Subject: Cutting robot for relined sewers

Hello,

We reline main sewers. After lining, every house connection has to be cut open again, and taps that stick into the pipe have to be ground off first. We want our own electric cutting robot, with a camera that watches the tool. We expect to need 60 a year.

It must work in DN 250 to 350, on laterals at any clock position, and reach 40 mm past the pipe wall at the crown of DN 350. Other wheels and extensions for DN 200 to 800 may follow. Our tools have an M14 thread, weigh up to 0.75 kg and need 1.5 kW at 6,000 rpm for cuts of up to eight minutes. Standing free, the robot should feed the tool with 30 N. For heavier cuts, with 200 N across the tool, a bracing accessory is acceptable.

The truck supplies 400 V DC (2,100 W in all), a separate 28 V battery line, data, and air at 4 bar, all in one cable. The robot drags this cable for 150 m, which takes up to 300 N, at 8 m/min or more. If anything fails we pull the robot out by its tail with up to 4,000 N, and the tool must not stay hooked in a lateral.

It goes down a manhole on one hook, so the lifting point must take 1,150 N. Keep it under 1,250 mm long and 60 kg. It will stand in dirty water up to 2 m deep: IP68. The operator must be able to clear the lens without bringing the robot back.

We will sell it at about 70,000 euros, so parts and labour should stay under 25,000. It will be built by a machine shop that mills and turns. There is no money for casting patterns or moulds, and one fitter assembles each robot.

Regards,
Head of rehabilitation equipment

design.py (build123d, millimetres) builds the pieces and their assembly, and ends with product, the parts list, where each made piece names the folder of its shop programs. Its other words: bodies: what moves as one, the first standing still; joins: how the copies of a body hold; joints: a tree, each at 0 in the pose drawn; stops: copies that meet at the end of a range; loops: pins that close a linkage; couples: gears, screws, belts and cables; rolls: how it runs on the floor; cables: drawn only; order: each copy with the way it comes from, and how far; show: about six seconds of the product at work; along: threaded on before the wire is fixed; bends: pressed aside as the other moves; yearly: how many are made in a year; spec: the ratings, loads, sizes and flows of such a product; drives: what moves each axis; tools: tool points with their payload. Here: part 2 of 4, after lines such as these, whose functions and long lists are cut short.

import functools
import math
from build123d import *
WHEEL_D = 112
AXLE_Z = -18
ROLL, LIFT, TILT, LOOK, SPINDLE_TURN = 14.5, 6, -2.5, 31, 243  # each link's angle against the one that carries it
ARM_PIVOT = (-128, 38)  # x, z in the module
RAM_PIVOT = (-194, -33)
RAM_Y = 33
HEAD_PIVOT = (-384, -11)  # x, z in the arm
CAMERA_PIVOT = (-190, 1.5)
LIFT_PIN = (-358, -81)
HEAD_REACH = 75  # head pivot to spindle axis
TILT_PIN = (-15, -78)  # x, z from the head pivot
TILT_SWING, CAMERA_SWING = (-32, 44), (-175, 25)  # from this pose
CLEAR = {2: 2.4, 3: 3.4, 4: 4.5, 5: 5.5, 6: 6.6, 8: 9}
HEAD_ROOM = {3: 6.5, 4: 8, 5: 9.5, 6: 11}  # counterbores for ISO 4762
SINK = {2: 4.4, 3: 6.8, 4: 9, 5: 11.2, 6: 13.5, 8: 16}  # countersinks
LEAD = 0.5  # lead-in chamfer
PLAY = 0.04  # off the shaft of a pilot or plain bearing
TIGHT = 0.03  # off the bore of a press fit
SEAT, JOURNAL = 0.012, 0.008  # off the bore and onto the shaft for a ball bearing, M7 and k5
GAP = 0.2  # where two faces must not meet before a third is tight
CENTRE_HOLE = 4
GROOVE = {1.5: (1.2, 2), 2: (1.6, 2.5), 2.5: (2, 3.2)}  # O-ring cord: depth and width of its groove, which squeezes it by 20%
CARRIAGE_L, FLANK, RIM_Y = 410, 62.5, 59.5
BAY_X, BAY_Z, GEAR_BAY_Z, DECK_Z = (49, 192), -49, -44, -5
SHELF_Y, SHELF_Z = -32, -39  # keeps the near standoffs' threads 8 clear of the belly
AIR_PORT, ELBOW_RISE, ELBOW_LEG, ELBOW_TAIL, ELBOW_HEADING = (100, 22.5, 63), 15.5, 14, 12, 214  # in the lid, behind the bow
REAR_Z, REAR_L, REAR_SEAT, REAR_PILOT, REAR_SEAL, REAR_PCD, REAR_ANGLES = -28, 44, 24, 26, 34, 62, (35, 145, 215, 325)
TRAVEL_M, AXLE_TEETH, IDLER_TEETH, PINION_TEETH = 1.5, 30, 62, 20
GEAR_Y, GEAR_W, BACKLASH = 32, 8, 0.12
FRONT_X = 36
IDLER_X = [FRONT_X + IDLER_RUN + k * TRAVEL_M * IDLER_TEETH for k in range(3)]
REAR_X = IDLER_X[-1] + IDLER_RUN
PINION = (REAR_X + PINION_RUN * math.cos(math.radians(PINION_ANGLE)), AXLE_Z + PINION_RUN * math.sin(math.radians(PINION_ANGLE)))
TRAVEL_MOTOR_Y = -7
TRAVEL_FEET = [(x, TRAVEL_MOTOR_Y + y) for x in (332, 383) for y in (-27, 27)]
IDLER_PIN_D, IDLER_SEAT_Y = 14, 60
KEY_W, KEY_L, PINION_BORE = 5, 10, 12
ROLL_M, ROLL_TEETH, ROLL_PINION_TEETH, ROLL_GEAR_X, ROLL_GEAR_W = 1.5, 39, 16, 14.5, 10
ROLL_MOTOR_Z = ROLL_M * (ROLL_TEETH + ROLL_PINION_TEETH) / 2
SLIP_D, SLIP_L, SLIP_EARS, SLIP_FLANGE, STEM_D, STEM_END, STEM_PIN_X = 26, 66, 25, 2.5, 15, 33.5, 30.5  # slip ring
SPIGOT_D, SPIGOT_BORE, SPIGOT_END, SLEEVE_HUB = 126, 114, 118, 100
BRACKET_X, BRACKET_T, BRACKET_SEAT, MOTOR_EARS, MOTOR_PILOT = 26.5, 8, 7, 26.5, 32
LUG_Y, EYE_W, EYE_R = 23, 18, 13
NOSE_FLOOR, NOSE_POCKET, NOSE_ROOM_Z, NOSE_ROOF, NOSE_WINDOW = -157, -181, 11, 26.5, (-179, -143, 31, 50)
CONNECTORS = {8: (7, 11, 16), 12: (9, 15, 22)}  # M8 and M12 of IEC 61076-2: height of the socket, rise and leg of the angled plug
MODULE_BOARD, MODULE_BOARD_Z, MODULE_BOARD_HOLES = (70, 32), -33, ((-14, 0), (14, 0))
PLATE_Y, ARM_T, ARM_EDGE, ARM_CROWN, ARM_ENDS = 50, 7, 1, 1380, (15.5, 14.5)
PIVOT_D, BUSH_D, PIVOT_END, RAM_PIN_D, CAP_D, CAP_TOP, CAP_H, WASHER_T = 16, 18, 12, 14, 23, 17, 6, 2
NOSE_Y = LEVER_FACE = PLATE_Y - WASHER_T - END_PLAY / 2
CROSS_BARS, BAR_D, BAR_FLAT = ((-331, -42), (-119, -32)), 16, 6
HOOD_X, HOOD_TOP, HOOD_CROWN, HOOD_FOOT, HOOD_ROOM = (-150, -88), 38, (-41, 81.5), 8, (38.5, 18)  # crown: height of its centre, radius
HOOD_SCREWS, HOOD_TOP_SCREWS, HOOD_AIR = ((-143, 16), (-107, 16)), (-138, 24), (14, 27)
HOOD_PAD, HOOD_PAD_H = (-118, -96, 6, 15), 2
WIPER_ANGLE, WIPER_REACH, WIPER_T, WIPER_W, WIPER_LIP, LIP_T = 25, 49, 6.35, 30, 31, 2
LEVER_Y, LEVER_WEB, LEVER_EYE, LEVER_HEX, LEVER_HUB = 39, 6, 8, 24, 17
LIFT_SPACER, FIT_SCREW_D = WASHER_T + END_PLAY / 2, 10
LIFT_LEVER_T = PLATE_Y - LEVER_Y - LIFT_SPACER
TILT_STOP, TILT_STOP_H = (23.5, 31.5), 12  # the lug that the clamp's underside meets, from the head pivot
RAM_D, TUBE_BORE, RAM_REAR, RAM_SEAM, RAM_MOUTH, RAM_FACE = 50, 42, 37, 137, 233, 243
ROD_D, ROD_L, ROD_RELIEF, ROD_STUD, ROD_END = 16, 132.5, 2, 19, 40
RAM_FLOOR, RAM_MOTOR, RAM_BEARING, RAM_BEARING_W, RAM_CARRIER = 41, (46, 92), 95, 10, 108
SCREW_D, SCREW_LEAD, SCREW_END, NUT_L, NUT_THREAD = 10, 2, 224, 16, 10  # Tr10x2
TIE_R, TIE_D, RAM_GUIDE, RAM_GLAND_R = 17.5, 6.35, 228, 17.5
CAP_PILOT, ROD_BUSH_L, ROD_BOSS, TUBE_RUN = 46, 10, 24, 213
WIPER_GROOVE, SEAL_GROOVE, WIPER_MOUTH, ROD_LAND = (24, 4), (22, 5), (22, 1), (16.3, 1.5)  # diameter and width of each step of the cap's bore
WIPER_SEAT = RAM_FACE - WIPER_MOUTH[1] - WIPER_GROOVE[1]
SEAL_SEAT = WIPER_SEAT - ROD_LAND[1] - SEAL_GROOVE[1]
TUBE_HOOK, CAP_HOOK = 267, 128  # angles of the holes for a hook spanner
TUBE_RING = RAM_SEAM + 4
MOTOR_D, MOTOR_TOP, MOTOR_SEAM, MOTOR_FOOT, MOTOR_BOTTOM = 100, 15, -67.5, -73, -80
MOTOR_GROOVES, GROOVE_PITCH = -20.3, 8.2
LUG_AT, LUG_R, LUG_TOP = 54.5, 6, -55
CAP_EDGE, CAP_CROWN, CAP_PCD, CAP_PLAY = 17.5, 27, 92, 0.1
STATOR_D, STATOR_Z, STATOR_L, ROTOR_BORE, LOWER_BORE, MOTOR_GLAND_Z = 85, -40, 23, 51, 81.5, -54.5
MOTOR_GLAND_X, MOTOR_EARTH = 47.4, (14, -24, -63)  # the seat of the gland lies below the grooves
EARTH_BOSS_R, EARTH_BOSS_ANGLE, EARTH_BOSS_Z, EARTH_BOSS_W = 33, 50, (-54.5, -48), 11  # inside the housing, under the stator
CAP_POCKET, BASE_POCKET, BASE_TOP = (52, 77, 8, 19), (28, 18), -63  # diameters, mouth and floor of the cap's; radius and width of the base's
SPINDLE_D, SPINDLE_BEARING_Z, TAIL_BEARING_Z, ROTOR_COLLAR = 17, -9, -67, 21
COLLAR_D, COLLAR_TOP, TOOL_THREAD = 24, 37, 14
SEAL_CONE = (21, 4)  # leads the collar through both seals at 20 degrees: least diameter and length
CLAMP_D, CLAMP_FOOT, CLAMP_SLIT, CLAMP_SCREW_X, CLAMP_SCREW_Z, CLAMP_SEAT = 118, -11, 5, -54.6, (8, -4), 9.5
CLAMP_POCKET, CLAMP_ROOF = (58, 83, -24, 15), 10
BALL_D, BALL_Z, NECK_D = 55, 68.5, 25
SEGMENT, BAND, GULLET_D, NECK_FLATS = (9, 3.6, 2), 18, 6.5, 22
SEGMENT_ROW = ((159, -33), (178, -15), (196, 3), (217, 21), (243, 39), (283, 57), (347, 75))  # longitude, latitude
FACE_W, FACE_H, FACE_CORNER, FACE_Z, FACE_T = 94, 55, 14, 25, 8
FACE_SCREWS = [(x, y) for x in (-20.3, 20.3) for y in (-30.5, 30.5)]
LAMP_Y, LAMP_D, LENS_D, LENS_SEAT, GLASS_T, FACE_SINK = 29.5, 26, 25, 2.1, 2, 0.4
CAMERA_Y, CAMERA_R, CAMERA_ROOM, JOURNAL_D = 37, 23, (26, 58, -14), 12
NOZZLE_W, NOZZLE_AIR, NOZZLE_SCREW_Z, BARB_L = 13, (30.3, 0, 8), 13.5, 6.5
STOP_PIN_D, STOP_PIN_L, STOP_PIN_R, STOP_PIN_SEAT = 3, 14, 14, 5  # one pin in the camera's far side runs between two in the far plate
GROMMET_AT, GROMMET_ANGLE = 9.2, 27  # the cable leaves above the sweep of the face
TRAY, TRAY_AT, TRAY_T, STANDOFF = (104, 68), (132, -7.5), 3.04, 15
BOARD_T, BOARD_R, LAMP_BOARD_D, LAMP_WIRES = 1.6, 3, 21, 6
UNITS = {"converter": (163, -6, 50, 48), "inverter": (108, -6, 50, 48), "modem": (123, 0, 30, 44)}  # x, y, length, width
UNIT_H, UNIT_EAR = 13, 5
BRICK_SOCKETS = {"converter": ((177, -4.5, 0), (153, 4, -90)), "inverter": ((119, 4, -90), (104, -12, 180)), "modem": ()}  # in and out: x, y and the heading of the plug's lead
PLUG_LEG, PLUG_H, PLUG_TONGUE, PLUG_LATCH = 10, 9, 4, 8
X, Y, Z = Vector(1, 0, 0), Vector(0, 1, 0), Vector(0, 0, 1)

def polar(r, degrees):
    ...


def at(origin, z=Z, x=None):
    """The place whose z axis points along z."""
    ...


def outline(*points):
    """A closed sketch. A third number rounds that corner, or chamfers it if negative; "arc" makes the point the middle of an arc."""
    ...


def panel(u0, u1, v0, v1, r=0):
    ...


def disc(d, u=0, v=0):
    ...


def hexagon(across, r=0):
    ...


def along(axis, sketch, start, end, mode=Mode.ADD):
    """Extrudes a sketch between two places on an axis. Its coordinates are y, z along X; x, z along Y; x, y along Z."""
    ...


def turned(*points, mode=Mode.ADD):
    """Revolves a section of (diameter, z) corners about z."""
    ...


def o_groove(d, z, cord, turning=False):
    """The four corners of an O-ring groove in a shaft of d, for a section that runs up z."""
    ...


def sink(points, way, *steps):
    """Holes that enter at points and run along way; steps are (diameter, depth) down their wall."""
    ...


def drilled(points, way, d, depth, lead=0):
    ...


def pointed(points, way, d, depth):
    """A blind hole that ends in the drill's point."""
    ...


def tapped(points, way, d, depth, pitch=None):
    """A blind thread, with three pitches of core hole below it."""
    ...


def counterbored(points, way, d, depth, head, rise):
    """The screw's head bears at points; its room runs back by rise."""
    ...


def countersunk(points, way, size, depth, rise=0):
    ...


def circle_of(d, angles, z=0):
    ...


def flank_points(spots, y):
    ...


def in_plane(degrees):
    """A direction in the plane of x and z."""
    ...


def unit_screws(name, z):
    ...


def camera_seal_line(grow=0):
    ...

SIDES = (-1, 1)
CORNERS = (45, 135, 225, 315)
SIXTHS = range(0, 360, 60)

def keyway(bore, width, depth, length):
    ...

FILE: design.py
def make_pivot_shaft():
    d, end = PIVOT_END - PLAY / 2, PLATE_Y + ARM_T - 0.3
    with BuildPart() as shaft:
        turned((0, -end), (d, -end, -LEAD), (d, -PLATE_Y), (PIVOT_D - PLAY, -PLATE_Y, -0.2), (PIVOT_D - PLAY, PLATE_Y, -0.2), (d, PLATE_Y), (d, end, -LEAD), (0, end))
        for s in SIDES:
            tapped([(0, 0, s * end)], -s * Z, 8, 12)
    return shaft.part


RAM_PIN_END = RAM_Y + EYE_W / 2 + 0.2


def make_ram_pin():
    with BuildPart() as pin:
        turned((0, -RAM_PIN_END), (RAM_PIN_D - PLAY, -RAM_PIN_END, -LEAD), (RAM_PIN_D - PLAY, RAM_PIN_END, -LEAD), (0, RAM_PIN_END))
        for s in SIDES:
            tapped([(0, 0, s * RAM_PIN_END)], -s * Z, 8, 12)
    return pin.part


def make_pivot_cap():
    with BuildPart() as cap:
        turned((CLEAR[8], 0), (CAP_D, 0), (CAP_D, 1.2), (CAP_TOP, CAP_H), (SINK[8], CAP_H), (CLEAR[8], CAP_H - (SINK[8] - CLEAR[8]) / 2))
    return cap.part


def make_cross_bar():
    with BuildPart() as bar:
        turned((0, -PLATE_Y), (BAR_D, -PLATE_Y, -LEAD), (BAR_D, PLATE_Y, -LEAD), (0, PLATE_Y))
        along(Z, panel(BAR_FLAT, BAR_D, -BAR_D, BAR_D), -WIPER_W / 2 - 1, WIPER_W / 2 + 1, Mode.SUBTRACT)  # seat of the wiper arm
        tapped([(BAR_FLAT, 0, s * 9) for s in SIDES], -X, 4, 7.5)
        for s in SIDES:
            tapped([(0, 0, s * PLATE_Y)], -s * Z, 8, 11)
    return bar.part


def make_front_bar():
    """Its far end clamps the lift lever to the plate."""
    end = PLATE_Y - LIFT_LEVER_T
    with BuildPart() as bar:
        turned((0, -PLATE_Y), (BAR_D, -PLATE_Y, -LEAD), (BAR_D, end, -0.3), (0, end))
        tapped([(0, 0, -PLATE_Y)], Z, 8, 11)
        drilled([(0, 0, end)], -Z, FIT_SCREW_D + 0.5, 1)
        tapped([(0, 0, end - 1)], -Z, 8, 14)
    return bar.part


def make_hood():
    """Joins the plates behind the camera and passes the air on to it."""
    (front, rear), (ay, az), (sx, sy) = HOOD_X, HOOD_AIR, HOOD_TOP_SCREWS
    with BuildPart() as hood:
        with BuildSketch(Plane.XY.offset(HOOD_CROWN[0])):
            add(outline((front, 0), (front, HOOD_CROWN[1], -3), (rear, HOOD_CROWN[1]), (rear, 0)))
        revolve(axis=Axis((0, 0, HOOD_CROWN[0]), X))
        along(Y, outline((front, HOOD_FOOT), (front, HOOD_TOP, -3), (rear, HOOD_TOP), (rear, HOOD_FOOT)), -PLATE_Y, PLATE_Y, Mode.INTERSECT)
        along(Z, panel(*HOOD_PAD, 2), HOOD_TOP, HOOD_TOP + HOOD_PAD_H)
        along(X, panel(-HOOD_ROOM[0], HOOD_ROOM[0], -20, HOOD_ROOM[1], 6.5), front, rear, Mode.SUBTRACT)
        for s in SIDES:
            tapped(flank_points(HOOD_SCREWS, s * PLATE_Y), -s * Y, 8, 11)
        counterbored([(sx, s * sy, 29) for s in SIDES], -Z, CLEAR[4], 29 - HOOD_ROOM[1], HEAD_ROOM[4], 10)
        tapped([(rear, ay, az)], -X, 8, 8, 1)
        pointed([(rear, ay, az)], -X, 4, 32)
        pointed([(rear - 29, ay, HOOD_ROOM[1])], Z, 4.2, az - HOOD_ROOM[1] + 2.5)
        drilled([(rear - 29, ay, HOOD_ROOM[1])], Z, 5, 6.5)
    return hood.part


def make_cable_clamp():
    """Grips the camera's cable under the hood, and lets its air tube slide.."""
    span = HOOD_TOP_SCREWS[1]
    with BuildPart() as clamp:
        along(X, outline((-37.5, -9, 1), (30, -9, 1), (30, 0), (17, 0), (17, -5, 2), (11, -5, 2), (11, 0), (-30.5, 0), (-30.5, -4.2, 1.5), (-35, -4.2, 1.5), (-35, -3.5), (-37.5, -3.5)), -5, 5)
        drilled([(0, s * span, 0) for s in SIDES], -Z, 4, 9)
    return clamp.part


def make_wiper_arm():
    """x runs from the rear cross bar to the lip.."""
    half = WIPER_W / 2
    with BuildPart() as arm:
        along(Z, panel(-7, WIPER_REACH, -half, half, 2) - panel(12, WIPER_REACH - 14, -8, 8, 4), 0, WIPER_T)
        drilled([(0, s * 9, 0) for s in SIDES], Z, CLEAR[4], WIPER_T)
        tapped([(WIPER_REACH, s * 9, WIPER_T / 2) for s in SIDES], -X, 3, 10)
    return arm.part


def wiper_strip(high, thick):
    with BuildPart() as strip:
        along(Z, panel(-WIPER_T / 2 - 1, high - WIPER_T / 2, -WIPER_W / 2, WIPER_W / 2, 1), 0, thick)
        drilled([(0, s * 9, 0) for s in SIDES], Z, CLEAR[3], thick)
    return strip.part


def make_wiper_lip():
    """Of 80 Shore A."""
    return wiper_strip(WIPER_LIP, LIP_T)


def make_wiper_plate():
    return wiper_strip(WIPER_T + 1, 1.52)


def lever_outline(tip, hub, eye):
    """Two circles joined by tangents."""
    length, turn = math.hypot(*tip), math.degrees(math.atan2(tip[1], tip[0]))
    lean = math.degrees(math.acos((hub - eye) / length))
    on_eye = lambda a: (tip[0] + polar(eye, a)[0], tip[1] + polar(eye, a)[1])
    return outline(polar(hub, turn + lean), (*polar(hub, turn + 180), "arc"), polar(hub, turn - lean), on_eye(turn - lean), (*on_eye(turn), "arc"), on_eye(turn + lean))


def make_head_lever():
    """x, y are the head's x, z about its pivot; z runs outward."""
    full = LEVER_FACE - LEVER_Y
    with BuildPart() as lever:
        along(Z, lever_outline(TILT_PIN, LEVER_HUB, 8.5), 0, full)
        along(Z, outline((-30, 0), (-19.5, -8), (-8, -18, 12), (10, -17, 4), (-10, -68, 2), (0, -71), (0, -95), (-35, -95)), LEVER_WEB, full, Mode.SUBTRACT)  # leaves hub and rib standing
        along(Z, disc(11, *TILT_PIN), LEVER_WEB, LEVER_EYE)
        along(Z, disc(200) - disc(2 * LEVER_HUB + 1) - disc(11, *TILT_PIN), 0, 0.5, Mode.SUBTRACT)  # clears the rod end
        along(Z, hexagon(LEVER_HEX, 2.5), 0, full, Mode.SUBTRACT)
        drilled([(*TILT_PIN, 0)], Z, 8, LEVER_EYE)
    return lever.part


def make_lift_lever():
    """Located by the head's pivot shaft and by the front bar's shoulder screw."""
    (hx, hz), (bx, bz), (px, pz) = HEAD_PIVOT, CROSS_BARS[0], LIFT_PIN
    plate = outline((hx - 6, hz + 17, 12), (hx - 20, hz - 27.5, 4), (px - 3, pz - 21, 10), (bx + 19, bz + 4, 13))
    lug = Pos(hx, hz) * Rot(0, 0, -TILT - TILT_SWING[0]) * panel(-TILT_STOP[1], -TILT_STOP[0], CLAMP_FOOT - 20, CLAMP_FOOT, 1)
    with BuildPart() as lever:
        along(Z, plate, 0, LIFT_LEVER_T)
        along(Z, lug & plate, LIFT_LEVER_T, LIFT_LEVER_T + TILT_STOP_H)
        for x, z, d in ((hx, hz, PIVOT_D), (bx, bz, FIT_SCREW_D), (px, pz, 8.1)):
            drilled([(x, z, 0)], Z, d, LIFT_LEVER_T, 0.3)
    return lever.part


# ================================================================ electric cylinder: z from the rear pivot toward the rod, x up
def make_ram_housing():
    """Motor housing with the rear eye; M46x1 takes the tube. The motor's four cores lie loose behind it, so it may stand at any angle."""
    with BuildPart() as housing:
        turned((0, RAM_REAR), (RAM_D, RAM_REAR, -1), (RAM_D, RAM_SEAM, -0.3), (47, RAM_SEAM, -0.3), (47, RAM_SEAM - 5), (46, RAM_SEAM - 5), (46, RAM_SEAM - 14), (45, RAM_SEAM - 14),
               (45, RAM_MOTOR[1]), (43.5, RAM_MOTOR[1]), (43.5, RAM_FLOOR), (0, RAM_FLOOR))
        along(Y, outline((-12, RAM_REAR + 1), (-12, RAM_REAR), (-8, RAM_REAR, 3.3), (-8, 22, 10), polar(EYE_R, 166), (0, -EYE_R, "arc"), polar(EYE_R, 14), (8, 22, 10), (8, RAM_REAR, 3.3), (12, RAM_REAR), (12, RAM_REAR + 1)), -EYE_W / 2, EYE_W / 2)
        drilled([(0, -EYE_W / 2, 0)], Y, 16, EYE_W)
        drilled([(RAM_GLAND_R, 0, RAM_REAR)], Z, 8, RAM_FLOOR - RAM_REAR)
    return housing.part


def make_ram_tube():
    """Its end clamps the motor carrier on the housing's shoulder, and its bore guides the nut."""
    groove = [(RAM_D, TUBE_RING - 0.5), (RAM_D - 0.5, TUBE_RING - 0.25), (RAM_D - 0.5, TUBE_RING + 0.25), (RAM_D, TUBE_RING + 0.5)]
    with BuildPart() as tube:
        turned((TUBE_BORE, RAM_CARRIER, -0.3), (44.6, RAM_CARRIER, -0.3), (44.6, RAM_SEAM - 13), (46, RAM_SEAM - 13, -LEAD), (46, RAM_SEAM - 7), (44.6, RAM_SEAM - 7), (44.6, RAM_SEAM - 4.5), (47 - PLAY, RAM_SEAM - 4.5),
               *o_groove(47 - PLAY, RAM_SEAM - 2, 1.5), (47 - PLAY, RAM_SEAM + GAP), (RAM_D, RAM_SEAM + GAP, -0.3), *groove, (RAM_D, RAM_MOUTH, -0.3), (CAP_PILOT, RAM_MOUTH, -LEAD), (CAP_PILOT, TUBE_RUN + 2), (TUBE_BORE, TUBE_RUN))
        pointed([(*polar(RAM_D / 2, TUBE_HOOK), TUBE_RING)], (*polar(-1, TUBE_HOOK), 0), 3.5, 1.5)
    return tube.part


def make_ram_cap():
    """Wiper and seal each snap into a closed groove; the bush is pressed into the boss behind them."""
    d, boss, z, bore = CAP_PILOT - PLAY, SEAL_SEAT - ROD_BUSH_L, RAM_FACE, []
    for size, width in (WIPER_MOUTH, WIPER_GROOVE, ROD_LAND, SEAL_GROOVE):
        bore, z = bore + [(size, z), (size, z - width)], z - width
    with BuildPart() as cap:
        turned((18, boss, -0.3), (ROD_BOSS, boss, -LEAD), (ROD_BOSS, RAM_GUIDE), (d, RAM_GUIDE, -LEAD), *o_groove(d, RAM_GUIDE + 2.6, 1.5), (d, RAM_MOUTH), (RAM_D, RAM_MOUTH, -0.3), (RAM_D, RAM_FACE, -LEAD),
               (*bore[0], -0.3), *bore[1:], (18, SEAL_SEAT))
        for s in SIDES:
            along(Z, panel(s * (TIE_R - 3.8), s * (TIE_R + 3.8), -s * 12, s * 5, 3.79), RAM_FACE - 2.5, RAM_FACE, Mode.SUBTRACT)
        drilled([(s * TIE_R, 0, RAM_GUIDE) for s in SIDES], Z, CLEAR[4], RAM_FACE - RAM_GUIDE)
        pointed([(*polar(RAM_D / 2, CAP_HOOK), RAM_FACE - 5.5)], (*polar(-1, CAP_HOOK), 0), 4.5, 1.5)
    return cap.part


def make_ram_carrier():
    """Holds motor, thrust bearing and tie rods.."""
    rear = RAM_MOTOR[1]
    with BuildPart() as carrier:
        turned((28, rear, -LEAD), (45 - PLAY, rear, -0.2), (45 - PLAY, RAM_CARRIER, -0.3), (24, RAM_CARRIER), (24, RAM_BEARING + RAM_BEARING_W), (28, RAM_BEARING + RAM_BEARING_W))
        countersunk(circle_of(35, CORNERS, RAM_CARRIER), -Z, 3, RAM_CARRIER - rear)
        drilled([(s * TIE_R, 0, rear) for s in SIDES], Z, 4, RAM_CARRIER - rear)
    return carrier.part


def make_tie_rod():
    """Draws the cap onto the tube, and keeps the nut from turning.."""
    with BuildPart() as rod:
        turned((0, RAM_CARRIER - 8), (4, RAM_CARRIER - 8, -LEAD), (4, RAM_CARRIER - 1.3), (3, RAM_CARRIER - 1.3), (3, RAM_CARRIER), (TIE_D, RAM_CARRIER), (TIE_D, RAM_GUIDE - GAP, -0.3), (0, RAM_GUIDE - GAP))
        tapped([(0, 0, RAM_GUIDE - GAP)], -Z, 4, 9)
    return rod.part


def make_lead_screw():
    """Tr10x2, self-locking.."""
    rear, seat, collar = RAM_MOTOR[1] + 0.3, RAM_BEARING, RAM_BEARING + RAM_BEARING_W
    with BuildPart() as screw:
        turned((0, rear), (15, rear, -0.3), (15, seat - 1.1), (14.3, seat - 1.1), (14.3, seat), (15, seat), (15, collar), (19, collar), (19, collar + 2, -0.3), (7.5, collar + 2), (7.5, collar + 5),
               (SCREW_D, collar + 5), (SCREW_D, SCREW_END, -1), (CENTRE_HOLE, SCREW_END), (0, SCREW_END - CENTRE_HOLE / 2))
        along(Z, panel(-5.5, 5.5, -2.05, 2.05, 2), rear, rear + 7.2, Mode.SUBTRACT)  # takes the motor's tang
    return screw.part


def make_lead_nut():
    """Its flange runs in the tube like a piston, and is the rod's second guide.."""
    d = TUBE_BORE - 2 * PLAY
    with BuildPart() as nut:
        turned((SCREW_D, 0), (d, 0, -LEAD), (d, 8, -LEAD), (22, 8), (22, NUT_L, -LEAD), (ROD_D, NUT_L), (ROD_D, NUT_THREAD + 1.6), (16.4, NUT_THREAD + 1.6), (16.4, NUT_THREAD), (SCREW_D, NUT_THREAD))
        for s in SIDES:
            along(Z, panel(s * (TIE_R - 3.4), s * 30, -TIE_D / 2 - 0.1, TIE_D / 2 + 0.1, 3.2), 0, 8, Mode.SUBTRACT)
    return nut.part


def make_rod():
    """From its M16x1 end in the nut to the M8 stud for the rod end."""
    with BuildPart() as rod:
        turned((11, 0), (ROD_D, 0, -LEAD), (ROD_D, 6), (14.6, 6), (14.6, 7.5), (ROD_D - PLAY, 7.5), (ROD_D - PLAY, ROD_L, -1), (6.4, ROD_L), (6.4, ROD_L + ROD_RELIEF), (8, ROD_L + ROD_RELIEF),
               (8, ROD_L + ROD_STUD, -0.8), (0, ROD_L + ROD_STUD), (0, 107), (11, 107))
    return rod.part


# ================================================================ cutter head
def lugged(d):
    """The motor's round with a screw lug on each side."""
    with BuildSketch() as ring:
        Circle(d / 2)
        SlotOverall(2 * (LUG_AT + LUG_R), 2 * LUG_R, rotation=90)
        fillet([v for v in ring.vertices() if abs(math.hypot(v.X, v.Y) - d / 2) < 0.01 and abs(v.X) < LUG_R + 1], 3.3)
    return ring.sketch


def make_motor_housing():
    """The cable's earth core ends on the bare boss inside it."""
    grooves = []
    for k in range(4):
        z = MOTOR_GROOVES - k * GROOVE_PITCH
        grooves += [(MOTOR_D, z + 1), (MOTOR_D - 4, z + 1), (MOTOR_D - 4, z - 1), (MOTOR_D, z - 1)]
    with BuildPart() as housing:
        along(Z, lugged(MOTOR_D), MOTOR_SEAM, LUG_TOP)
        turned((0, LUG_TOP), (0, MOTOR_TOP), (MOTOR_D, MOTOR_TOP, -0.3), *grooves, (MOTOR_D, LUG_TOP))
        sink([(0, 0, MOTOR_TOP)], -Z, (STATOR_D + 1, 0), (STATOR_D, LEAD), (STATOR_D, MOTOR_TOP - STATOR_Z), (LOWER_BORE, MOTOR_TOP - STATOR_Z),
             (LOWER_BORE, MOTOR_TOP - MOTOR_SEAM - LEAD), (LOWER_BORE + 1, MOTOR_TOP - MOTOR_SEAM))
        with BuildSketch(Plane.XY.offset(EARTH_BOSS_Z[0]), mode=Mode.PRIVATE) as room:
            add(disc(LOWER_BORE) - Rot(0, 0, EARTH_BOSS_ANGLE) * panel(EARTH_BOSS_R - 5, LOWER_BORE, -EARTH_BOSS_W / 2, EARTH_BOSS_W / 2, 4))
            fillet([v for v in room.vertices() if abs(math.hypot(v.X, v.Y) - LOWER_BORE / 2) < 0.01 and v.Y > 1], 6.5)
        along(Z, disc(LOWER_BORE + 1) - room.sketch_local, *EARTH_BOSS_Z)
        drilled(circle_of(2 * EARTH_BOSS_R, [EARTH_BOSS_ANGLE], EARTH_BOSS_Z[0]), Z, 4, EARTH_BOSS_Z[1] - EARTH_BOSS_Z[0])
        tapped(circle_of(CAP_PCD, SIXTHS, MOTOR_TOP), -Z, 3, 8.5)
        drilled([(0, s * LUG_AT, MOTOR_SEAM) for s in SIDES], Z, 5, LUG_TOP - MOTOR_SEAM)
        counterbored([(MOTOR_GLAND_X, 0, MOTOR_GLAND_Z)], -X, 16, 10, 21.5, 4)  # cable entry
    return housing.part


def make_motor_cap():
    d, seat = STATOR_D - CAP_PLAY, SPINDLE_BEARING_Z
    with BuildPart() as cap:
        turned((35, seat - 4, -LEAD), (48, seat - 4, -LEAD), (48, 8, 2), (d, 8, -LEAD), *o_groove(d, 11.5, 2), (d, MOTOR_TOP), (MOTOR_D, MOTOR_TOP, -0.3), (MOTOR_D, CAP_EDGE), (71, CAP_CROWN),
               (40, CAP_CROWN), (40, CAP_CROWN + 1.2, -0.4), (35, CAP_CROWN + 1.2, -0.4), (35, 14), (30, 14), (30, seat + 20), (35, seat + 20),
               (35, seat), (37, seat), (37, seat - 1.6), (35, seat - 1.6))
        along(Z, disc(CAP_POCKET[1]) - disc(CAP_POCKET[0]), *CAP_POCKET[2:], Mode.SUBTRACT)
        along(Z, Sketch() + [Rot(0, 0, a) * panel(CAP_PCD / 2 - 3.3, MOTOR_D, -3.3, 3.3, 3.29) for a in SIXTHS], CAP_EDGE, CAP_CROWN, Mode.SUBTRACT)
        drilled(circle_of(CAP_PCD, SIXTHS, MOTOR_TOP), Z, CLEAR[3], CAP_EDGE - MOTOR_TOP)
    return cap.part


def make_motor_base():
    d, seat = LOWER_BORE - CAP_PLAY, TAIL_BEARING_Z
    with BuildPart() as base:
        along(Z, lugged(MOTOR_D), MOTOR_FOOT, MOTOR_SEAM)
        turned((0, MOTOR_BOTTOM), (82, MOTOR_BOTTOM), (MOTOR_D, MOTOR_FOOT), (0, MOTOR_FOOT))
        turned((0, MOTOR_SEAM), (d, MOTOR_SEAM), (d, -66.3), (d - 2.3, -66.3), (d - 2.3, -64.3), (d, -64.3), (d, BASE_TOP, -0.3), (36, BASE_TOP), (36, seat + 11.5, -LEAD), (0, seat + 11.5))
        sink([(0, 0, seat + 11.5)], -Z, (29, 0), (28 + SEAT, LEAD), (28 + SEAT, 12.3), (20, 12.3), (20, 14.5))  # slides over the tail bearing
        with BuildSketch(Plane.XY.offset(MOTOR_FOOT - 1)):
            SlotArc(CenterArc((0, 0), BASE_POCKET[0], 25, 215, mode=Mode.PRIVATE), BASE_POCKET[1])
        extrude(amount=12, mode=Mode.SUBTRACT)
        tapped([MOTOR_EARTH], -Z, 4, 9)
        drilled([(0, s * LUG_AT, MOTOR_FOOT) for s in SIDES], Z, CLEAR[5], MOTOR_SEAM - MOTOR_FOOT)
    return base.part


def make_spindle():
    """M14 takes the tool; M16x1 the nut that clamps hub and bearings."""
    top, hub = SPINDLE_BEARING_Z + 20, STATOR_Z - 4
    with BuildPart() as spindle:
        turned((0, TAIL_BEARING_Z + CENTRE_HOLE / 2), (CENTRE_HOLE, TAIL_BEARING_Z), (12 + JOURNAL, TAIL_BEARING_Z, -LEAD), (12 + JOURNAL, TAIL_BEARING_Z + 8), (14.5, TAIL_BEARING_Z + 8), (14.5, hub - 10), (16, hub - 10, -LEAD), (16, hub - 1), (14.6, hub - 1), (14.6, hub + 1), (SPINDLE_D, hub + 1),
               (SPINDLE_D, top), (SEAL_CONE[0], top), (COLLAR_D, top + SEAL_CONE[1]), (COLLAR_D, COLLAR_TOP, -LEAD), (11.4, COLLAR_TOP), (11.4, COLLAR_TOP + 3), (TOOL_THREAD, COLLAR_TOP + 3), (TOOL_THREAD, COLLAR_TOP + 16, -1.2),
               (CENTRE_HOLE, COLLAR_TOP + 16), (0, COLLAR_TOP + 16 - CENTRE_HOLE / 2))
        along(Z, disc(26) - panel(-10.5, 10.5, -14, 14), CAP_CROWN + 1, COLLAR_TOP, Mode.SUBTRACT)  # spanner flats
        drilled([(COLLAR_D / 2, 0, COLLAR_TOP - 5)], -X, 5, COLLAR_D)
        along(X, panel(-KEY_W / 2, KEY_W / 2, STATOR_Z + 4, STATOR_Z + 4 + KEY_L, KEY_W / 2 - 0.01), SPINDLE_D / 2 - 3, SPINDLE_D, Mode.SUBTRACT)
    return spindle.part


def make_rotor_hub():
    """Its collar bears on the inner ring of the bearing 6003."""
    top = SPINDLE_BEARING_Z - STATOR_Z + 4
    with BuildPart() as hub:
        turned((SPINDLE_D + PLAY / 2, 0, -0.3), (55, 0, -0.3), (55, 2), (ROTOR_BORE - PLAY, 2), (ROTOR_BORE - PLAY, STATOR_L + 6, -LEAD), (ROTOR_COLLAR, STATOR_L + 6), (ROTOR_COLLAR, top), (SPINDLE_D + PLAY / 2, top, -0.3))
        keyway(SPINDLE_D, KEY_W, 2.3, top)
        drilled(circle_of(36, range(30, 360, 60)), Z, 10, STATOR_L + 6)
    return hub.part


def make_ball_cutter():
    """Turned in bands, one for each segment of a row; M14 fits the spindle."""
    r, edges = BALL_D / 2, range(SEGMENT_ROW[0][1] - BAND // 2, 90, BAND)
    bands = [(2 * polar(r, a)[0], polar(r, a)[1]) for a in edges]
    neck, throat = COLLAR_TOP - BALL_Z, -math.sqrt(r * r - NECK_D**2 / 4)
    with BuildPart() as ball:
        turned((0, neck), (NECK_D, neck, -LEAD), (NECK_D, throat), *bands, (0, bands[-1][1]))
        for d, z in bands[:-1]:  # between two bands a fine groove, or toward the poles a ledge
            depth, start, end = (0.5, z - 0.25, z + 0.25) if abs(z) < 0.6 * r else (1.8, z, math.copysign(r, z))
            along(Z, disc(BALL_D + 2) - disc(round(d - 2 * depth, 1)), start, end, Mode.SUBTRACT)
        along(Z, Rot(0, 0, SPINDLE_TURN) * (disc(NECK_D + 2) - panel(-NECK_FLATS / 2, NECK_FLATS / 2, -r, r)), neck, neck + 6, Mode.SUBTRACT)  # spanner flats
        tapped([(0, 0, neck)], Z, TOOL_THREAD, 19.5)
        for place in segment_places():
            pointed([place.position], -Plane(place).z_dir, 3, 3.2)
        for place in gullet_places():  # drilled chip pockets
            pointed([place.position], -Plane(place).z_dir, GULLET_D, 0.6)
    return ball.part


def on_ball(spots):
    r = BALL_D / 2 * math.cos(math.radians(BAND / 2))
    return [Rot(0, 0, turn + 120 * row) * Rot(0, 90 - rise, 0) * Pos(0, 0, r) for row in range(3) for turn, rise in spots]


def segment_places():
    return on_ball(SEGMENT_ROW)


def gullet_places():
    """Ahead of each segment below the crown."""
    return on_ball([(turn + math.degrees((SEGMENT[1] + GULLET_D + 0.4) / polar(BALL_D, rise)[0]), rise) for turn, rise in SEGMENT_ROW[:5]])


def make_clamp():
    half, hub = LEVER_Y, MOTOR_TOP
    with BuildPart() as clamp:
        with BuildSketch(Plane.XY.offset(CLAMP_FOOT)) as plan:
            Circle(CLAMP_D / 2)
            Rectangle(HEAD_REACH - hub, 2 * half, align=(Align.MIN, Align.CENTER))
            fillet([v for v in plan.vertices() if 0 < v.X < HEAD_REACH - hub - 1], 5)
        extrude(amount=hub - CLAMP_FOOT)
        chamfer([e for e in clamp.faces().sort_by(Axis.Z)[-1].edges() if e.center().X < HEAD_REACH - hub - 0.1], 1.5)
        along(Y, outline((HEAD_REACH - hub, hub), (HEAD_REACH, hub), (HEAD_REACH + hub, 0, "arc"), (HEAD_REACH, -hub), (55, -hub), (55, CLAMP_FOOT), (HEAD_REACH - hub, CLAMP_FOOT)), -half, half)
        for s in SIDES:  # the chamfer runs out on the round end
            along(X, outline((s * (half - 1.5), hub), (s * half, hub - 1.5), (s * half, hub)), HEAD_REACH - hub, HEAD_REACH + hub, Mode.SUBTRACT)
        along(Y, Pos(HEAD_REACH, 0) * hexagon(LEVER_HEX + TIGHT, 2.6), -LEVER_FACE, -half)
        drilled([(0, 0, CLAMP_FOOT)], Z, MOTOR_D, hub - CLAMP_FOOT, LEAD)
        along(Z, panel(-CLAMP_D, 0, -CLAMP_SLIT / 2, CLAMP_SLIT / 2), CLAMP_FOOT, hub, Mode.SUBTRACT)
        drilled([(HEAD_REACH, half, 0)], -Y, BUSH_D, PLATE_Y + half)
        along(Z, panel(*CLAMP_POCKET, 6.5), -hub, CLAMP_ROOF, Mode.SUBTRACT)  # pocket between the bushes
        counterbored([(CLAMP_SCREW_X, -CLAMP_SEAT, z) for z in CLAMP_SCREW_Z], Y, CLEAR[5], CLAMP_SEAT, HEAD_ROOM[5], 30)
        tapped([(CLAMP_SCREW_X, CLAMP_SLIT / 2, z) for z in CLAMP_SCREW_Z], Y, 5, 9)
    return clamp.part


# ================================================================ camera
def face_outline():
    return panel(-FACE_H / 2, FACE_H / 2, -FACE_W / 2, FACE_W / 2, -FACE_CORNER)

def make_camera_face():
    back, lamps = FACE_Z - FACE_T, [(0, s * LAMP_Y, FACE_Z) for s in SIDES]
    with BuildPart() as face:
        along(Z, face_outline(), back, FACE_Z)
        chamfer(face.faces().sort_by(Axis.Z)[-1].edges(), 0.8)
        sink(lamps, -Z, (LAMP_D + 1.2, 0), (LAMP_D, 0.6), (LAMP_D, 2.6), (LAMP_BOARD_D + 1, 2.6), (LAMP_BOARD_D + 1, 6.6))
        drilled([(0, s * (LAMP_Y - LAMP_WIRES), back) for s in SIDES], Z, 8, 2)  # for the lamps' wires
        sink([(0, 0, FACE_Z)], -Z, (LENS_D, 0), (LENS_D, LENS_SEAT), (LENS_D - 3, LENS_SEAT), (LENS_D - 3, 4.5), (14, 4.5), (14, FACE_T))  # the window lies flush for the wiper
        countersunk([(x, y, FACE_Z - FACE_SINK) for x, y in FACE_SCREWS], -Z, 5, FACE_T, FACE_SINK)
    return face.part


def make_camera_body():
    front, high, (room_h, room_w, floor), (depth, width) = FACE_Z - FACE_T, FACE_H / 2, CAMERA_ROOM, GROOVE[1.5]
    with BuildPart() as body:
        along(Y, outline((high, front), (high, 4, 4), polar(CAMERA_R, -25), (0, -CAMERA_R, "arc"), polar(CAMERA_R, 205), (-high, 4, 4), (-high, front)), -CAMERA_Y, CAMERA_Y)
        along(Z, face_outline(), -CAMERA_R, front, Mode.INTERSECT)
        along(Z, panel(-room_h / 2, room_h / 2, -room_w / 2, room_w / 2, 4), floor, front, Mode.SUBTRACT)
        along(Z, camera_seal_line(width / 2) - camera_seal_line(-width / 2), front - depth, front, Mode.SUBTRACT)
        tapped([(x, y, front) for x, y in FACE_SCREWS], -Z, 5, 9.8)
        for s in SIDES:
            drilled([(0, s * CAMERA_Y, 0)], -s * Y, JOURNAL_D, CAMERA_Y - room_w / 2, LEAD)
        countersunk([(0, CAMERA_Y, s * 9) for s in SIDES], -Y, 2, CAMERA_Y - room_w / 2)
        pointed([(STOP_PIN_R, CAMERA_Y, 0)], -Y, STOP_PIN_D, STOP_PIN_SEAT + 1)
        tapped([(high, s * 3.3, NOZZLE_SCREW_Z) for s in SIDES], -X, 2, 5)
    return body.part


def make_nozzle():
    """Lays the air curtain over the lens."""
    high = FACE_H / 2
    with BuildPart() as nozzle:
        along(Y, outline((18, FACE_Z), (18, FACE_Z + 4, 0.8), (35, FACE_Z + 4, 7), (35, 8, 1), (high, 8), (high, FACE_Z)), -NOZZLE_W / 2, NOZZLE_W / 2)
        counterbored([(high + 4.5, s * 3.3, NOZZLE_SCREW_Z) for s in SIDES], -X, CLEAR[2], 4.5, 4.2, 4)
        pointed([NOZZLE_AIR], Z, 2.5, 19)  # air way
        drilled([NOZZLE_AIR], Z, 3, 4)
        pointed([(18, 0, FACE_Z + 1.8)], X, 1.8, 12)
    return nozzle.part


def trunnion():
    """z runs inward from the arm plate."""
    hub, end, d = PLATE_Y - CAMERA_Y - 0.1, PLATE_Y - CAMERA_ROOM[1] / 2 - 0.5, JOURNAL_D - PLAY
    turned((0, 0), (22, 0, -LEAD), (22, hub, -LEAD), (d, hub), *o_groove(d, hub + 3.5, 1.5, True), (d, end, -LEAD), (0, end))
    return end


def make_cable_trunnion():
    """The camera's cable enters by a grommet in its side."""
    with BuildPart() as pin:
        end = trunnion()
        sink([(0, 0, 0)], Z, (6, 0), (6, 6), (7, 6), (7, end))
        drilled([(11, 0, GROMMET_AT)], -X, 6.5, 11)
    return pin.part


def make_drive_trunnion():
    """Holds the swivel motor's shaft still.."""
    with BuildPart() as pin:
        end = trunnion()
        tapped([(0, 0, 0)], Z, 6, 8)
        along(Z, panel(-3.2, 3.2, -1.3, 1.3, 1.25), end - 5, end, Mode.SUBTRACT)
    return pin.part


# ================================================================ bought parts
def socket(across, top, depth):
    along(Z, hexagon(across), top - depth, top, Mode.SUBTRACT)


@functools.cache
def make_cap_screw(d, length, low=False):
    """ISO 4762, or DIN 7984 with a low head."""
    head, high, key = {2: (3.8, 2, 1.5), 3: (5.5, 3, 2.5), 4: (7, 4, 3), 5: (8.5, 5, 4), 6: (10, 6, 5), 8: (13, 5 if low else 8, 5 if low else 6)}[d]
    with BuildPart() as screw:
        turned((0, -length), (d, -length, -0.1 * d), (d, 0), (head, 0), (head, high, -0.1 * high), (0, high))
        socket(key, high, 0.55 * high)
    return screw.part


@functools.cache
def make_sunk_screw(d, length):
    """ISO 10642; M2 and M8 are ISO 14581, M8 with its hexalobular socket."""
    head = {2: 4.3, 8: 15.8}.get(d, 2.24 * d)
    with BuildPart() as screw:
        turned((0, -length), (d, -length, -0.1 * d), (d, (d - head) / 2), (head, 0), (0, 0))
        if d == 8:
            along(Z, outline(*[(*polar(2.7 + 0.85 * math.cos(math.radians(90 * k)), 15 * k), "arc" if k % 2 == 0 else 0) for k in range(1, 25)]), -3, 0, Mode.SUBTRACT)
        else:
            socket({2: 1.3, 3: 2, 5: 3, 6: 4}[d], 0, 0.44 * d)
    return screw.part


def make_hex_bolt(d, length, across, high):
    with BuildPart() as bolt:
        along(Z, hexagon(across), 0, high)
        turned((0, 0), (1.16 * across, 0), (1.16 * across, high, -0.75), (0, high), mode=Mode.INTERSECT)
        turned((0, -length), (d, -length, -0.6), (d, 0), (0, 0))
    return bolt.part


def make_dowel(d, length):
    with BuildPart() as dowel:
        turned((0, 0), (d, 0, -0.3), (d, length, -0.3), (0, length))
    return dowel.part


def make_nut(d, across, high, collar=0):
    with BuildPart() as nut:
        along(Z, hexagon(across), 0, high)
        turned((0, 0), (1.16 * across, 0, -0.075 * across), (1.16 * across, high, -0.075 * across), (0, high), mode=Mode.INTERSECT)
        if collar:
            turned((0, high), (0.94 * across, high), (0.94 * across, high + collar, -0.7), (0, high + collar))
        drilled([(0, 0, 0)], Z, d, high + collar)
    return nut.part


@functools.cache
def make_ring(bore, outer, high):
    """Washers, bushes, bearing rings and magnets."""
    with BuildPart() as ring:
        turned((bore, 0), (outer, 0), (outer, high), (bore, high))
    return ring.part


def make_inner_ring(bore, outer, high):
    return make_ring(bore, round(bore + 0.32 * (outer - bore), 1), high)


def make_outer_ring(bore, outer, high):
    return make_ring(round(bore + 0.32 * (outer - bore), 1) + 0.5, outer, high)


def make_flanged_bush(bore, outer, length, flange):
    with BuildPart() as bush:
        turned((bore, 1 - length), (outer, 1 - length, -0.4), (outer, 0), (flange, 0), (flange, 1), (bore, 1))
    return bush.part


def make_circlip(groove, outer, thick):
    """DIN 471, or DIN 472 if outer is the smaller."""
    with BuildPart() as clip:
        along(Z, disc(max(groove, outer)) - disc(min(groove, outer)) - panel(0, outer + groove, -0.8, 0.8), 0, thick)
    return clip.part


@functools.cache
def make_o_ring(bore, cord):
    with BuildPart() as ring:
        Torus((bore + cord) / 2, cord / 2)
    return ring.part


def make_cord_ring(line, cord):
    """An O-ring laid into a groove with round corners."""
    path = line.outer_wire()
    with BuildPart() as ring:
        sweep(Plane(path @ 0, z_dir=path % 0) * disc(cord), path)
    return ring.part


@functools.cache
def make_lip_seal(bore, outer, high):
    """The air side lies on z = 0."""
    h = outer - bore
    with BuildPart() as seal:
        turned((outer, 0, -0.3), (outer, high, -0.3), (outer - 0.25 * h, high), (outer - 0.25 * h, 0.3 * high), (bore + 0.4 * h, 0.3 * high), (bore + 0.4 * h, 0.95 * high), (bore + 0.25 * h, 0.95 * high),
               (bore, 0.75 * high), (bore, 0.65 * high), (bore + 0.2 * h, 0))
    return seal.part


def make_rod_wiper():
    """Its foot lies in the cap's groove, and its flap covers the mouth."""
    (d, foot), neck, face = WIPER_GROOVE, WIPER_MOUTH[0], RAM_FACE - WIPER_SEAT
    with BuildPart() as wiper:
        turned((ROD_D + 1, 0), (d, 0), (d, foot - 0.1), (neck, foot - 0.1), (neck, face), (25.5, face), (25.5, face + 0.8, -LEAD), (21, face + 0.8), (20.5, face), (ROD_D + 1.5, face + 2.5), (ROD_D - PLAY, face + 2.5),
               (ROD_D - PLAY, face + 1.5))
    return wiper.part


def make_key():
    with BuildPart() as key:
        along(X, panel(-KEY_W / 2, KEY_W / 2, 0, KEY_L, KEY_W / 2 - 0.01), SPINDLE_D / 2 - 3, SPINDLE_D / 2 + 2)
    return key.part


@functools.cache
def make_gland(thread, cable, across, high, reach):
    """Cable glands and hose fittings; the thread points to -z."""
    with BuildPart() as gland:
        turned((0, -reach), (thread, -reach, -LEAD), (thread, 0), (across - 1, 0), (across - 1, high, -0.12 * across), (0, high))
        along(Z, hexagon(across, 1), 0, 0.36 * high)
        along(Z, hexagon(across, 1), 0.5 * high, 0.85 * high)
        drilled([(0, 0, -reach)], Z, cable, reach + high)
    return gland.part


@functools.cache
def make_panel_socket(size, thread, across):
    """A round socket whose coupling thread has that size; the fixing thread points to -z."""
    high = CONNECTORS[size][0]
    with BuildPart() as body:
        turned((0, -6), (thread, -6, -LEAD), (thread, 0), (size + 1.8, 0), (size + 1.8, high, -0.3), (size, high), (size, high - 6), (0, high - 6))
        along(Z, hexagon(across, 1) - disc(size + 1), 0, high - 2)
    return body.part


@functools.cache
def make_angled_plug(size):
    """Moulded onto its cable, which leaves along x; z starts at the socket's seat."""
    mouth, rise, leg = CONNECTORS[size]
    with BuildPart() as body:
        turned((0, mouth - 5.5), (size, mouth - 5.5, -LEAD), (size, mouth), (size + 2.5, mouth, -0.3), (size + 2.5, mouth + 6, -0.3), (size + 1, mouth + 6), (size + 1, mouth + rise + size / 2 + 0.5, 2), (0, mouth + rise + size / 2 + 0.5))
        along(X, disc(size - 0.5, 0, mouth + rise), 0, leg)
    return body.part


def make_coupler():
    """Two keyed halves, mated."""
    with BuildPart() as pair:
        along(Z, panel(-4, 4, -5, 5, 1), -11, 0)
        along(Z, panel(-4.5, 4.5, -5.5, 5.5, 1), 0, 11)
    return pair.part


def make_slip_ring():
    """The half that turns with the module."""
    with BuildPart() as body:
        along(Z, disc(SLIP_D - 0.1), SLEEVE_HUB - SLIP_L, SLEEVE_HUB + SLIP_FLANGE)
        along(Z, panel(-4, 4, -SLIP_EARS - 3.5, SLIP_EARS + 3.5, 3), SLEEVE_HUB, SLEEVE_HUB + SLIP_FLANGE)
        drilled([(0, 0, SLEEVE_HUB - SLIP_L)], Z, STEM_D + 0.1, SLIP_L - 4)
        drilled([(0, s * SLIP_EARS, SLEEVE_HUB) for s in SIDES], Z, CLEAR[3], SLIP_FLANGE)
    return body.part


def make_slip_ring_stem():
    """The half that stands still; the pin in the roll bracket drops into its flared slot."""
    with BuildPart() as stem:
        turned((0, -STEM_END), (STEM_D, -STEM_END, -LEAD), (STEM_D, SLEEVE_HUB - 4.1), (0, SLEEVE_HUB - 4.1))
        along(Z, outline((-1.6, 3.5), (1.6, 3.5), (1.6, 5.8), (3.8, 8), (-3.8, 8), (-1.6, 5.8)), -STEM_END, 2 - STEM_PIN_X, Mode.SUBTRACT)
    return stem.part


def make_hose_elbow():
    """The air tube is pushed into its tail, under the lid."""
    with BuildPart() as elbow:
        turned((0, -ELBOW_TAIL), (6, -ELBOW_TAIL, -LEAD), (6, -5), (8, -5, -LEAD), (8, 0), (13, 0), (13, ELBOW_RISE + 6.5, 3), (0, ELBOW_RISE + 6.5))
        along(X, disc(12, 0, ELBOW_RISE), 0, ELBOW_LEG)
        drilled([(0, 0, -ELBOW_TAIL)], Z, 4.2, ELBOW_TAIL + ELBOW_RISE + 2)
        drilled([(ELBOW_LEG, 0, ELBOW_RISE)], -X, 4.2, ELBOW_LEG)
    return elbow.part


def make_set_screw(d, length):
    with BuildPart() as screw:
        turned((0, -length), (d, -length, -0.1 * d), (d, 0, -0.1 * d), (0, 0))
        socket(d / 2, 0, d / 2)
    return screw.part


def make_shoulder_screw():
    """ISO 7379, 10 x 16, M8."""
    with BuildPart() as screw:
        turned((0, -29), (8, -29, -0.8), (8, -16), (FIT_SCREW_D - 0.02, -16, -0.3), (FIT_SCREW_D - 0.02, 0), (16, 0), (16, 7, -0.7), (0, 7))
        socket(5, 7, 4)
    return screw.part


def make_rod_end_spacer():
    with BuildPart() as spacer:
        turned((8.1, 0), (11, 0), (16, LIFT_SPACER - 1), (16, LIFT_SPACER), (8.1, LIFT_SPACER))
    return spacer.part


def make_rod_nut():
    with BuildPart() as nut:
        turned((8, 0), (16.5, 0, -0.3), (16.5, 4, -0.8), (8, 4))
        along(Z, disc(20) - panel(-7.5, 7.5, -12, 12), 0, 4, Mode.SUBTRACT)  # spanner flats
    return nut.part


def make_barb(thread, across, reach):
    """For a tube of 3 x 2; the thread points to -z."""
    with BuildPart() as barb:
        turned((0, -reach), (thread, -reach, -0.3), (thread, 0), (2, 0), (2, 4.5), (2.6, 4.5), (1.8, BARB_L), (0, BARB_L))
        along(Z, hexagon(across), 0, 2.5)
        drilled([(0, 0, -reach)], Z, 1.3, reach + BARB_L)
    return barb.part


def make_wire_seal():
    with BuildPart() as insert:
        along(Z, disc(8) - [disc(1, s, 0) for s in SIDES], 0, 7)
    return insert.part


def make_earth_lug():
    """Bare ring terminal for M4; its barrel lies along x."""
    palm, thick, tube, barrel = 8, 1.6, 4.2, (7, 14)
    with BuildPart() as lug:
        along(Z, disc(palm) + panel(-0.1, palm / 2 + 0.1, -palm / 2, palm / 2) - disc(4.3), 0, thick)
        loft([Plane.YZ.offset(palm / 2) * panel(-palm / 2, palm / 2, 0, thick, 0.2 * thick), Plane.YZ.offset(barrel[0]) * panel(-tube / 2, tube / 2, 0, tube, tube / 2 - 0.02)])
        along(X, disc(tube, 0, tube / 2) - disc(2.6, 0, tube / 2), *barrel)
        drilled([(barrel[0] + 1.3, 0, tube / 2)], Z, 1.6, tube)  # shows that the wire is home
    return lug.part


def make_standoff(length):
    with BuildPart() as standoff:
        along(Z, hexagon(5.5), 0, length)
        along(Z, disc(3), -6, 0)
        drilled([(0, 0, length)], -Z, 3, min(7, length - 0.5))
    return standoff.part


def plug_tongue(play=0):
    """One corner is cut off, as a key."""
    a, b = 5 + play, 3.7 + play
    return outline((-a, -b), (a, -b), (a, b, -2), (-a, b))


def make_unit(name):
    """A potted brick with two screw seats. Its sockets for 400 V lie in its top; its other leads come out of the potting, and end in plugs."""
    x, y, length, width = UNITS[name]
    floor = UNIT_H - PLUG_TONGUE - GAP
    with BuildPart() as unit:
        along(Z, panel(x - length / 2, x + length / 2, y - width / 2, y + width / 2, 2), 0, UNIT_H)
        counterbored(unit_screws(name, UNIT_EAR), -Z, CLEAR[3], UNIT_EAR, 6.2, UNIT_H)
        for u, v, heading in BRICK_SOCKETS[name]:
            place = Pos(u, v) * Rot(0, 0, heading)
            along(Z, place * (plug_tongue(0.05) + panel(-PLUG_LATCH - 0.05, 0, -2.2, 2.2)), floor, UNIT_H, Mode.SUBTRACT)
            along(Z, place * panel(-PLUG_LATCH - 0.6, 0, -2.2, 2.2), floor, UNIT_H - 2, Mode.SUBTRACT)  # the latch's catch
    return unit.part


def make_brick_plug():
    """Its lead leaves along x, and its latch hangs down its back."""
    back = -PLUG_LATCH
    with BuildPart() as body:
        along(Z, panel(back + 2, PLUG_LEG, -5.5, 5.5, 1.5), 0, PLUG_H)
        along(Z, plug_tongue(), -PLUG_TONGUE, 0)
        along(Y, outline((back + 2, PLUG_H), (back, PLUG_H), (back, -2.05), (back - 0.45, -2.05), (back, -3.6), (back + 0.8, -3.6), (back + 0.8, PLUG_H - 1.5), (back + 2, PLUG_H - 1.5)), -2, 2)
    return body.part


def make_tether_socket():
    with BuildPart() as plug:
        turned((0, -12), (20, -12, -LEAD), (20, 0), (34, 0), (34, 5), (30, 5), (30, 20, -1), (25, 20), (25, 8), (0, 8))
        along(Z, hexagon(32, 2), 0, 5)
        for k in range(7):
            along(Z, disc(2, *polar(7, 360 * (k + 0.5) / 7)), 8, 17)
        along(Z, disc(4), 8, 15)  # air
        along(Z, panel(10.5, 13, -1.5, 1.5), 8, 19)  # key
    return plug.part


def make_fill_valve():
    with BuildPart() as valve:
        turned((0, -6), (8, -6, -LEAD), (8, 0), (11, 0), (11, 4), (7.7, 4), (7.7, 13, -1), (0, 13))
    return valve.part


def keyed_shaft(start, end, seat, width):
    """A gear motor's output, with its key under the pinion."""
    with BuildPart() as shaft:
        turned((0, start), (PINION_BORE - TIGHT, start), (PINION_BORE - TIGHT, end, -LEAD), (0, end))
        along(Z, panel(0, 7.5, -2, 2), seat + 0.5, seat + width - 0.5)
    return shaft.part


def make_travel_motor():
    """Bevel box, planetary gear, motor and encoder in line."""
    (x, z), y = PINION, TRAVEL_MOTOR_Y
    with BuildPart() as motor:
        along(Y, panel(x - 23, x + 23, DECK_Z, z + 23, 3), y - 21, y + 21)
        along(Z, panel(TRAVEL_FEET[0][0] - 6, TRAVEL_FEET[-1][0] + 6, y - 32, y + 32, 4), DECK_Z, DECK_Z + 5)
        for d, start, end in ((42, 23, 78), (45, 78, 140), (38, 140, 158)):
            along(X, disc(d, y, z), x - end, x - start)
        along(Y, disc(28, x, z), y, GEAR_Y - 1)
        drilled([(x, GEAR_Y - 1, z)], -Y, 12.1, 15)
        drilled([(u, v, DECK_Z) for u, v in TRAVEL_FEET], Z, CLEAR[5], 5)
    return motor.part


def make_roll_motor():
    """Planetary gear, motor, brake and encoder behind a flange with two ears; z runs rearward from the flange."""
    with BuildPart() as motor:
        turned((12.1, -3), (MOTOR_PILOT - PLAY, -3), (MOTOR_PILOT - PLAY, 0), (42, 0), (42, 62), (40, 62), (40, 104), (37, 104), (37, 120), (32, 120), (32, 132), (0, 132), (0, 10), (12.1, 10))
        along(Z, panel(-MOTOR_EARS - 5, MOTOR_EARS + 5, -7, 7, 4) - disc(20), 0, 5)
        drilled([(s * MOTOR_EARS, 0, 0) for s in SIDES], Z, CLEAR[5], 5)
    return motor.part


def make_ram_motor():
    rear, face = RAM_MOTOR
    with BuildPart() as motor:
        turned((0, rear), (40, rear), (40, rear + 17), (42, rear + 17), (42, face), (28 - PLAY, face), (28 - PLAY, RAM_BEARING), (23, RAM_BEARING), (23, face), (8.1, face), (8.1, face - 8), (0, face - 8))
        drilled(circle_of(35, CORNERS, face), -Z, 3, 8)
    return motor.part


def tang_shaft(d, across, start, flats, end):
    with BuildPart() as shaft:
        along(Z, disc(d), start, flats)
        along(Z, disc(d) & panel(-d, d, -across / 2, across / 2), flats, end)
    return shaft.part


def make_swivel_motor():
    with BuildPart() as motor:
        turned((0, -17), (22, -17, -1), (22, 0, -0.8), (4.1, 0), (4.1, -5), (0, -5))
        drilled([(s * 9, 0, 0) for s in SIDES], -Z, 2, 5)
    return motor.part


def make_camera_module():
    """Board camera; its lens holder screws into the face, M14x0.5."""
    back = FACE_Z - FACE_T
    with BuildPart() as camera:
        along(Z, panel(-10, 10, -10, 10, 2), -4, back)
        turned((0, back), (14, back), (14, back + 3.2), (9, back + 3.2), (8, back + 2.6), (0, back + 2.6))
    return camera.part


def make_window(d):
    with BuildPart() as glass:
        along(Z, disc(d - 0.1), 0, GLASS_T)
    return glass.part


def make_segment():
    length, width, high = SEGMENT
    with BuildPart() as segment:
        along(Z, panel(-length / 2, length / 2, -width / 2, width / 2, 0.4), 0, high)
        along(X, outline((width / 2, high), (-width / 2, high - 0.6), (-width / 2, high)), -length, length, Mode.SUBTRACT)  # relief behind the edge
        along(Z, disc(2.9), -3, 0)
    return segment.part


def make_stator():
    with BuildPart() as stator:
        turned((63, 0), (65.6, 0), (65.6, -5.5, -1.5), (80, -5.5, -1.5), (80, 0), (STATOR_D - PLAY, 0), (STATOR_D - PLAY, STATOR_L), (80, STATOR_L),
               (80, STATOR_L + 5.5, -1.5), (65.6, STATOR_L + 5.5, -1.5), (65.6, STATOR_L), (63, STATOR_L))  # stack and both end windings
        along(Z, Sketch() + [Rot(0, 0, a) * panel(30, 32.7, -0.6, 0.6) for a in range(0, 360, 20)], 0, STATOR_L, Mode.SUBTRACT)
    return stator.part


def make_rod_end():
    """Female rod end M8, DIN ISO 12240-4 K; the bore runs along y."""
    with BuildPart() as body:
        along(Y, disc(22), -4.5, 4.5)
        fillet(body.edges().filter_by(GeomType.CIRCLE), 1.35)
        turned((0, -36), (12.5, -36), (12.5, -15), (8.5, -9.5), (0, -9.5))
        along(Z, disc(16) & panel(-7, 7, -8, 8), -36, -31)
        drilled([(0, 0, -36)], Z, 8, 16)
        Sphere(7.97, mode=Mode.SUBTRACT)
    return body.part


def make_rod_end_ball():
    with BuildPart() as ball:
        Sphere(7.94)
        along(Y, disc(20) - disc(8), -6, 6, Mode.INTERSECT)
    return ball.part


# ================================================================ frames of the links, as posed
CARRIAGE = Pos(0, 0, WHEEL_D / 2 - AXLE_Z) * Rot(0, 0, 90)
MODULE = CARRIAGE * Rot(ROLL, 0, 0)
FORWARD = at((0, 0, 0), -X, -Y)  # the roll joint's pieces: y is up
ARM = MODULE * Pos(ARM_PIVOT[0], 0, ARM_PIVOT[1]) * Rot(0, LIFT, 0)
KNUCKLE = ARM * Pos(HEAD_PIVOT[0], 0, HEAD_PIVOT[1]) * Rot(0, TILT, 0)
HEAD = KNUCKLE * Pos(-HEAD_REACH, 0, 0)
SPINDLE = HEAD * Rot(0, 0, SPINDLE_TURN)
BALL = HEAD * Pos(0, 0, BALL_Z)
CAMERA = ARM * Pos(CAMERA_PIVOT[0], 0, CAMERA_PIVOT[1]) * Rot(0, LOOK - 90, 0)
WIPER = ARM * Pos(CROSS_BARS[1][0], 0, CROSS_BARS[1][1]) * Rot(0, -WIPER_ANGLE, 0) * Rot(0, 0, 180) * Pos(0, 0, BAR_FLAT)
WIPER_END = WIPER * at((WIPER_REACH, 0, WIPER_T / 2), X, Z)
PINS = [KNUCKLE * Pos(TILT_PIN[0], -RAM_Y, TILT_PIN[1]), ARM * Pos(LIFT_PIN[0], RAM_Y, LIFT_PIN[1])]  # tilt on the near side, lift on the far side


def ram_frames(pin, side):
    """A cylinder's barrel and its rod end's centre."""
    rear = Vector(RAM_PIVOT[0], side * RAM_Y, RAM_PIVOT[1])
    reach = (MODULE.inverse() * pin).position - rear
    barrel = MODULE * at(rear, reach, Y.cross(reach))
    return barrel, barrel * Pos(0, 0, reach.length)


RAMS, ROD_ENDS = zip(*(ram_frames(pin, side) for pin, side in zip(PINS, SIDES)))
RAM_CORES = [ram * Rot(0, 0, turn) for ram, turn in zip(RAMS, (130, 205))]  # carrier, tie rods and cap stand as the tube's thread clamps them
NUT_BACK = ROD_END + ROD_RELIEF + ROD_L + NUT_THREAD
NUTS = [core * Pos(0, 0, (end.position - core.position).length - NUT_BACK) for core, end in zip(RAM_CORES, ROD_ENDS)]


def meshed(phase, teeth, here, there, other):
    """The phase of a gear with other teeth at there, which meshes with the one at here."""
    line = math.degrees(math.atan2(there[1] - here[1], there[0] - here[0]))
    return (line + 180 + 180 / other - (phase - line) * teeth / other) % (360 / other)


TRAIN = [((FRONT_X, AXLE_Z), AXLE_TEETH), *[((x, 0), IDLER_TEETH) for x in IDLER_X], ((REAR_X, AXLE_Z), AXLE_TEETH), (PINION, PINION_TEETH)]
PHASES = [0]
for (here, teeth), (there, other) in zip(TRAIN, TRAIN[1:]):
    PHASES.append(meshed(PHASES[-1], teeth, here, there, other))
SHAFTS = [CARRIAGE * at((x, 0, z), Y, in_plane(phase)) for ((x, z), _), phase in zip(TRAIN, PHASES)]
AXLES = [SHAFTS[0], SHAFTS[4]]
FLIP = Rot(180, 0, 0)
HUBS = [axle * turn for axle in AXLES for turn in (FLIP, Pos())]  # near front, far front, near rear, far rear
CARRIERS = [CARRIAGE * at((x, 0, AXLE_Z), s * Y) for x in (FRONT_X, REAR_X) for s in SIDES]
IDLER_PINS = [CARRIAGE * at((x, IDLER_SEAT_Y, 0), -Y) for x in IDLER_X]
ROLL_FIXED, ROLL_TURNING = CARRIAGE * FORWARD, MODULE * FORWARD
ROLL_PINION = CARRIAGE * at((0, 0, ROLL_MOTOR_Z), -X, -Y) * Rot(0, 0, meshed(-ROLL, ROLL_TEETH, (0, 0), (0, ROLL_MOTOR_Z), ROLL_PINION_TEETH))
ROLL_MOTOR = CARRIAGE * at((BRACKET_X + BRACKET_T, 0, ROLL_MOTOR_Z), X)
REAR = CARRIAGE * at((CARRIAGE_L, 0, REAR_Z), X)
TRAY_Z = SHELF_Z + STANDOFF + TRAY_T
TRAY_FRAME = CARRIAGE * Pos(*TRAY_AT, TRAY_Z)
BRICK_PLUGS = [CARRIAGE * Pos(x, y, BAY_Z + UNIT_H) * Rot(0, 0, heading) for sockets in BRICK_SOCKETS.values() for x, y, heading in sockets]
NOSE_BOARD = MODULE * at((NOSE_FLOOR + 8, 0, MODULE_BOARD_Z), X)
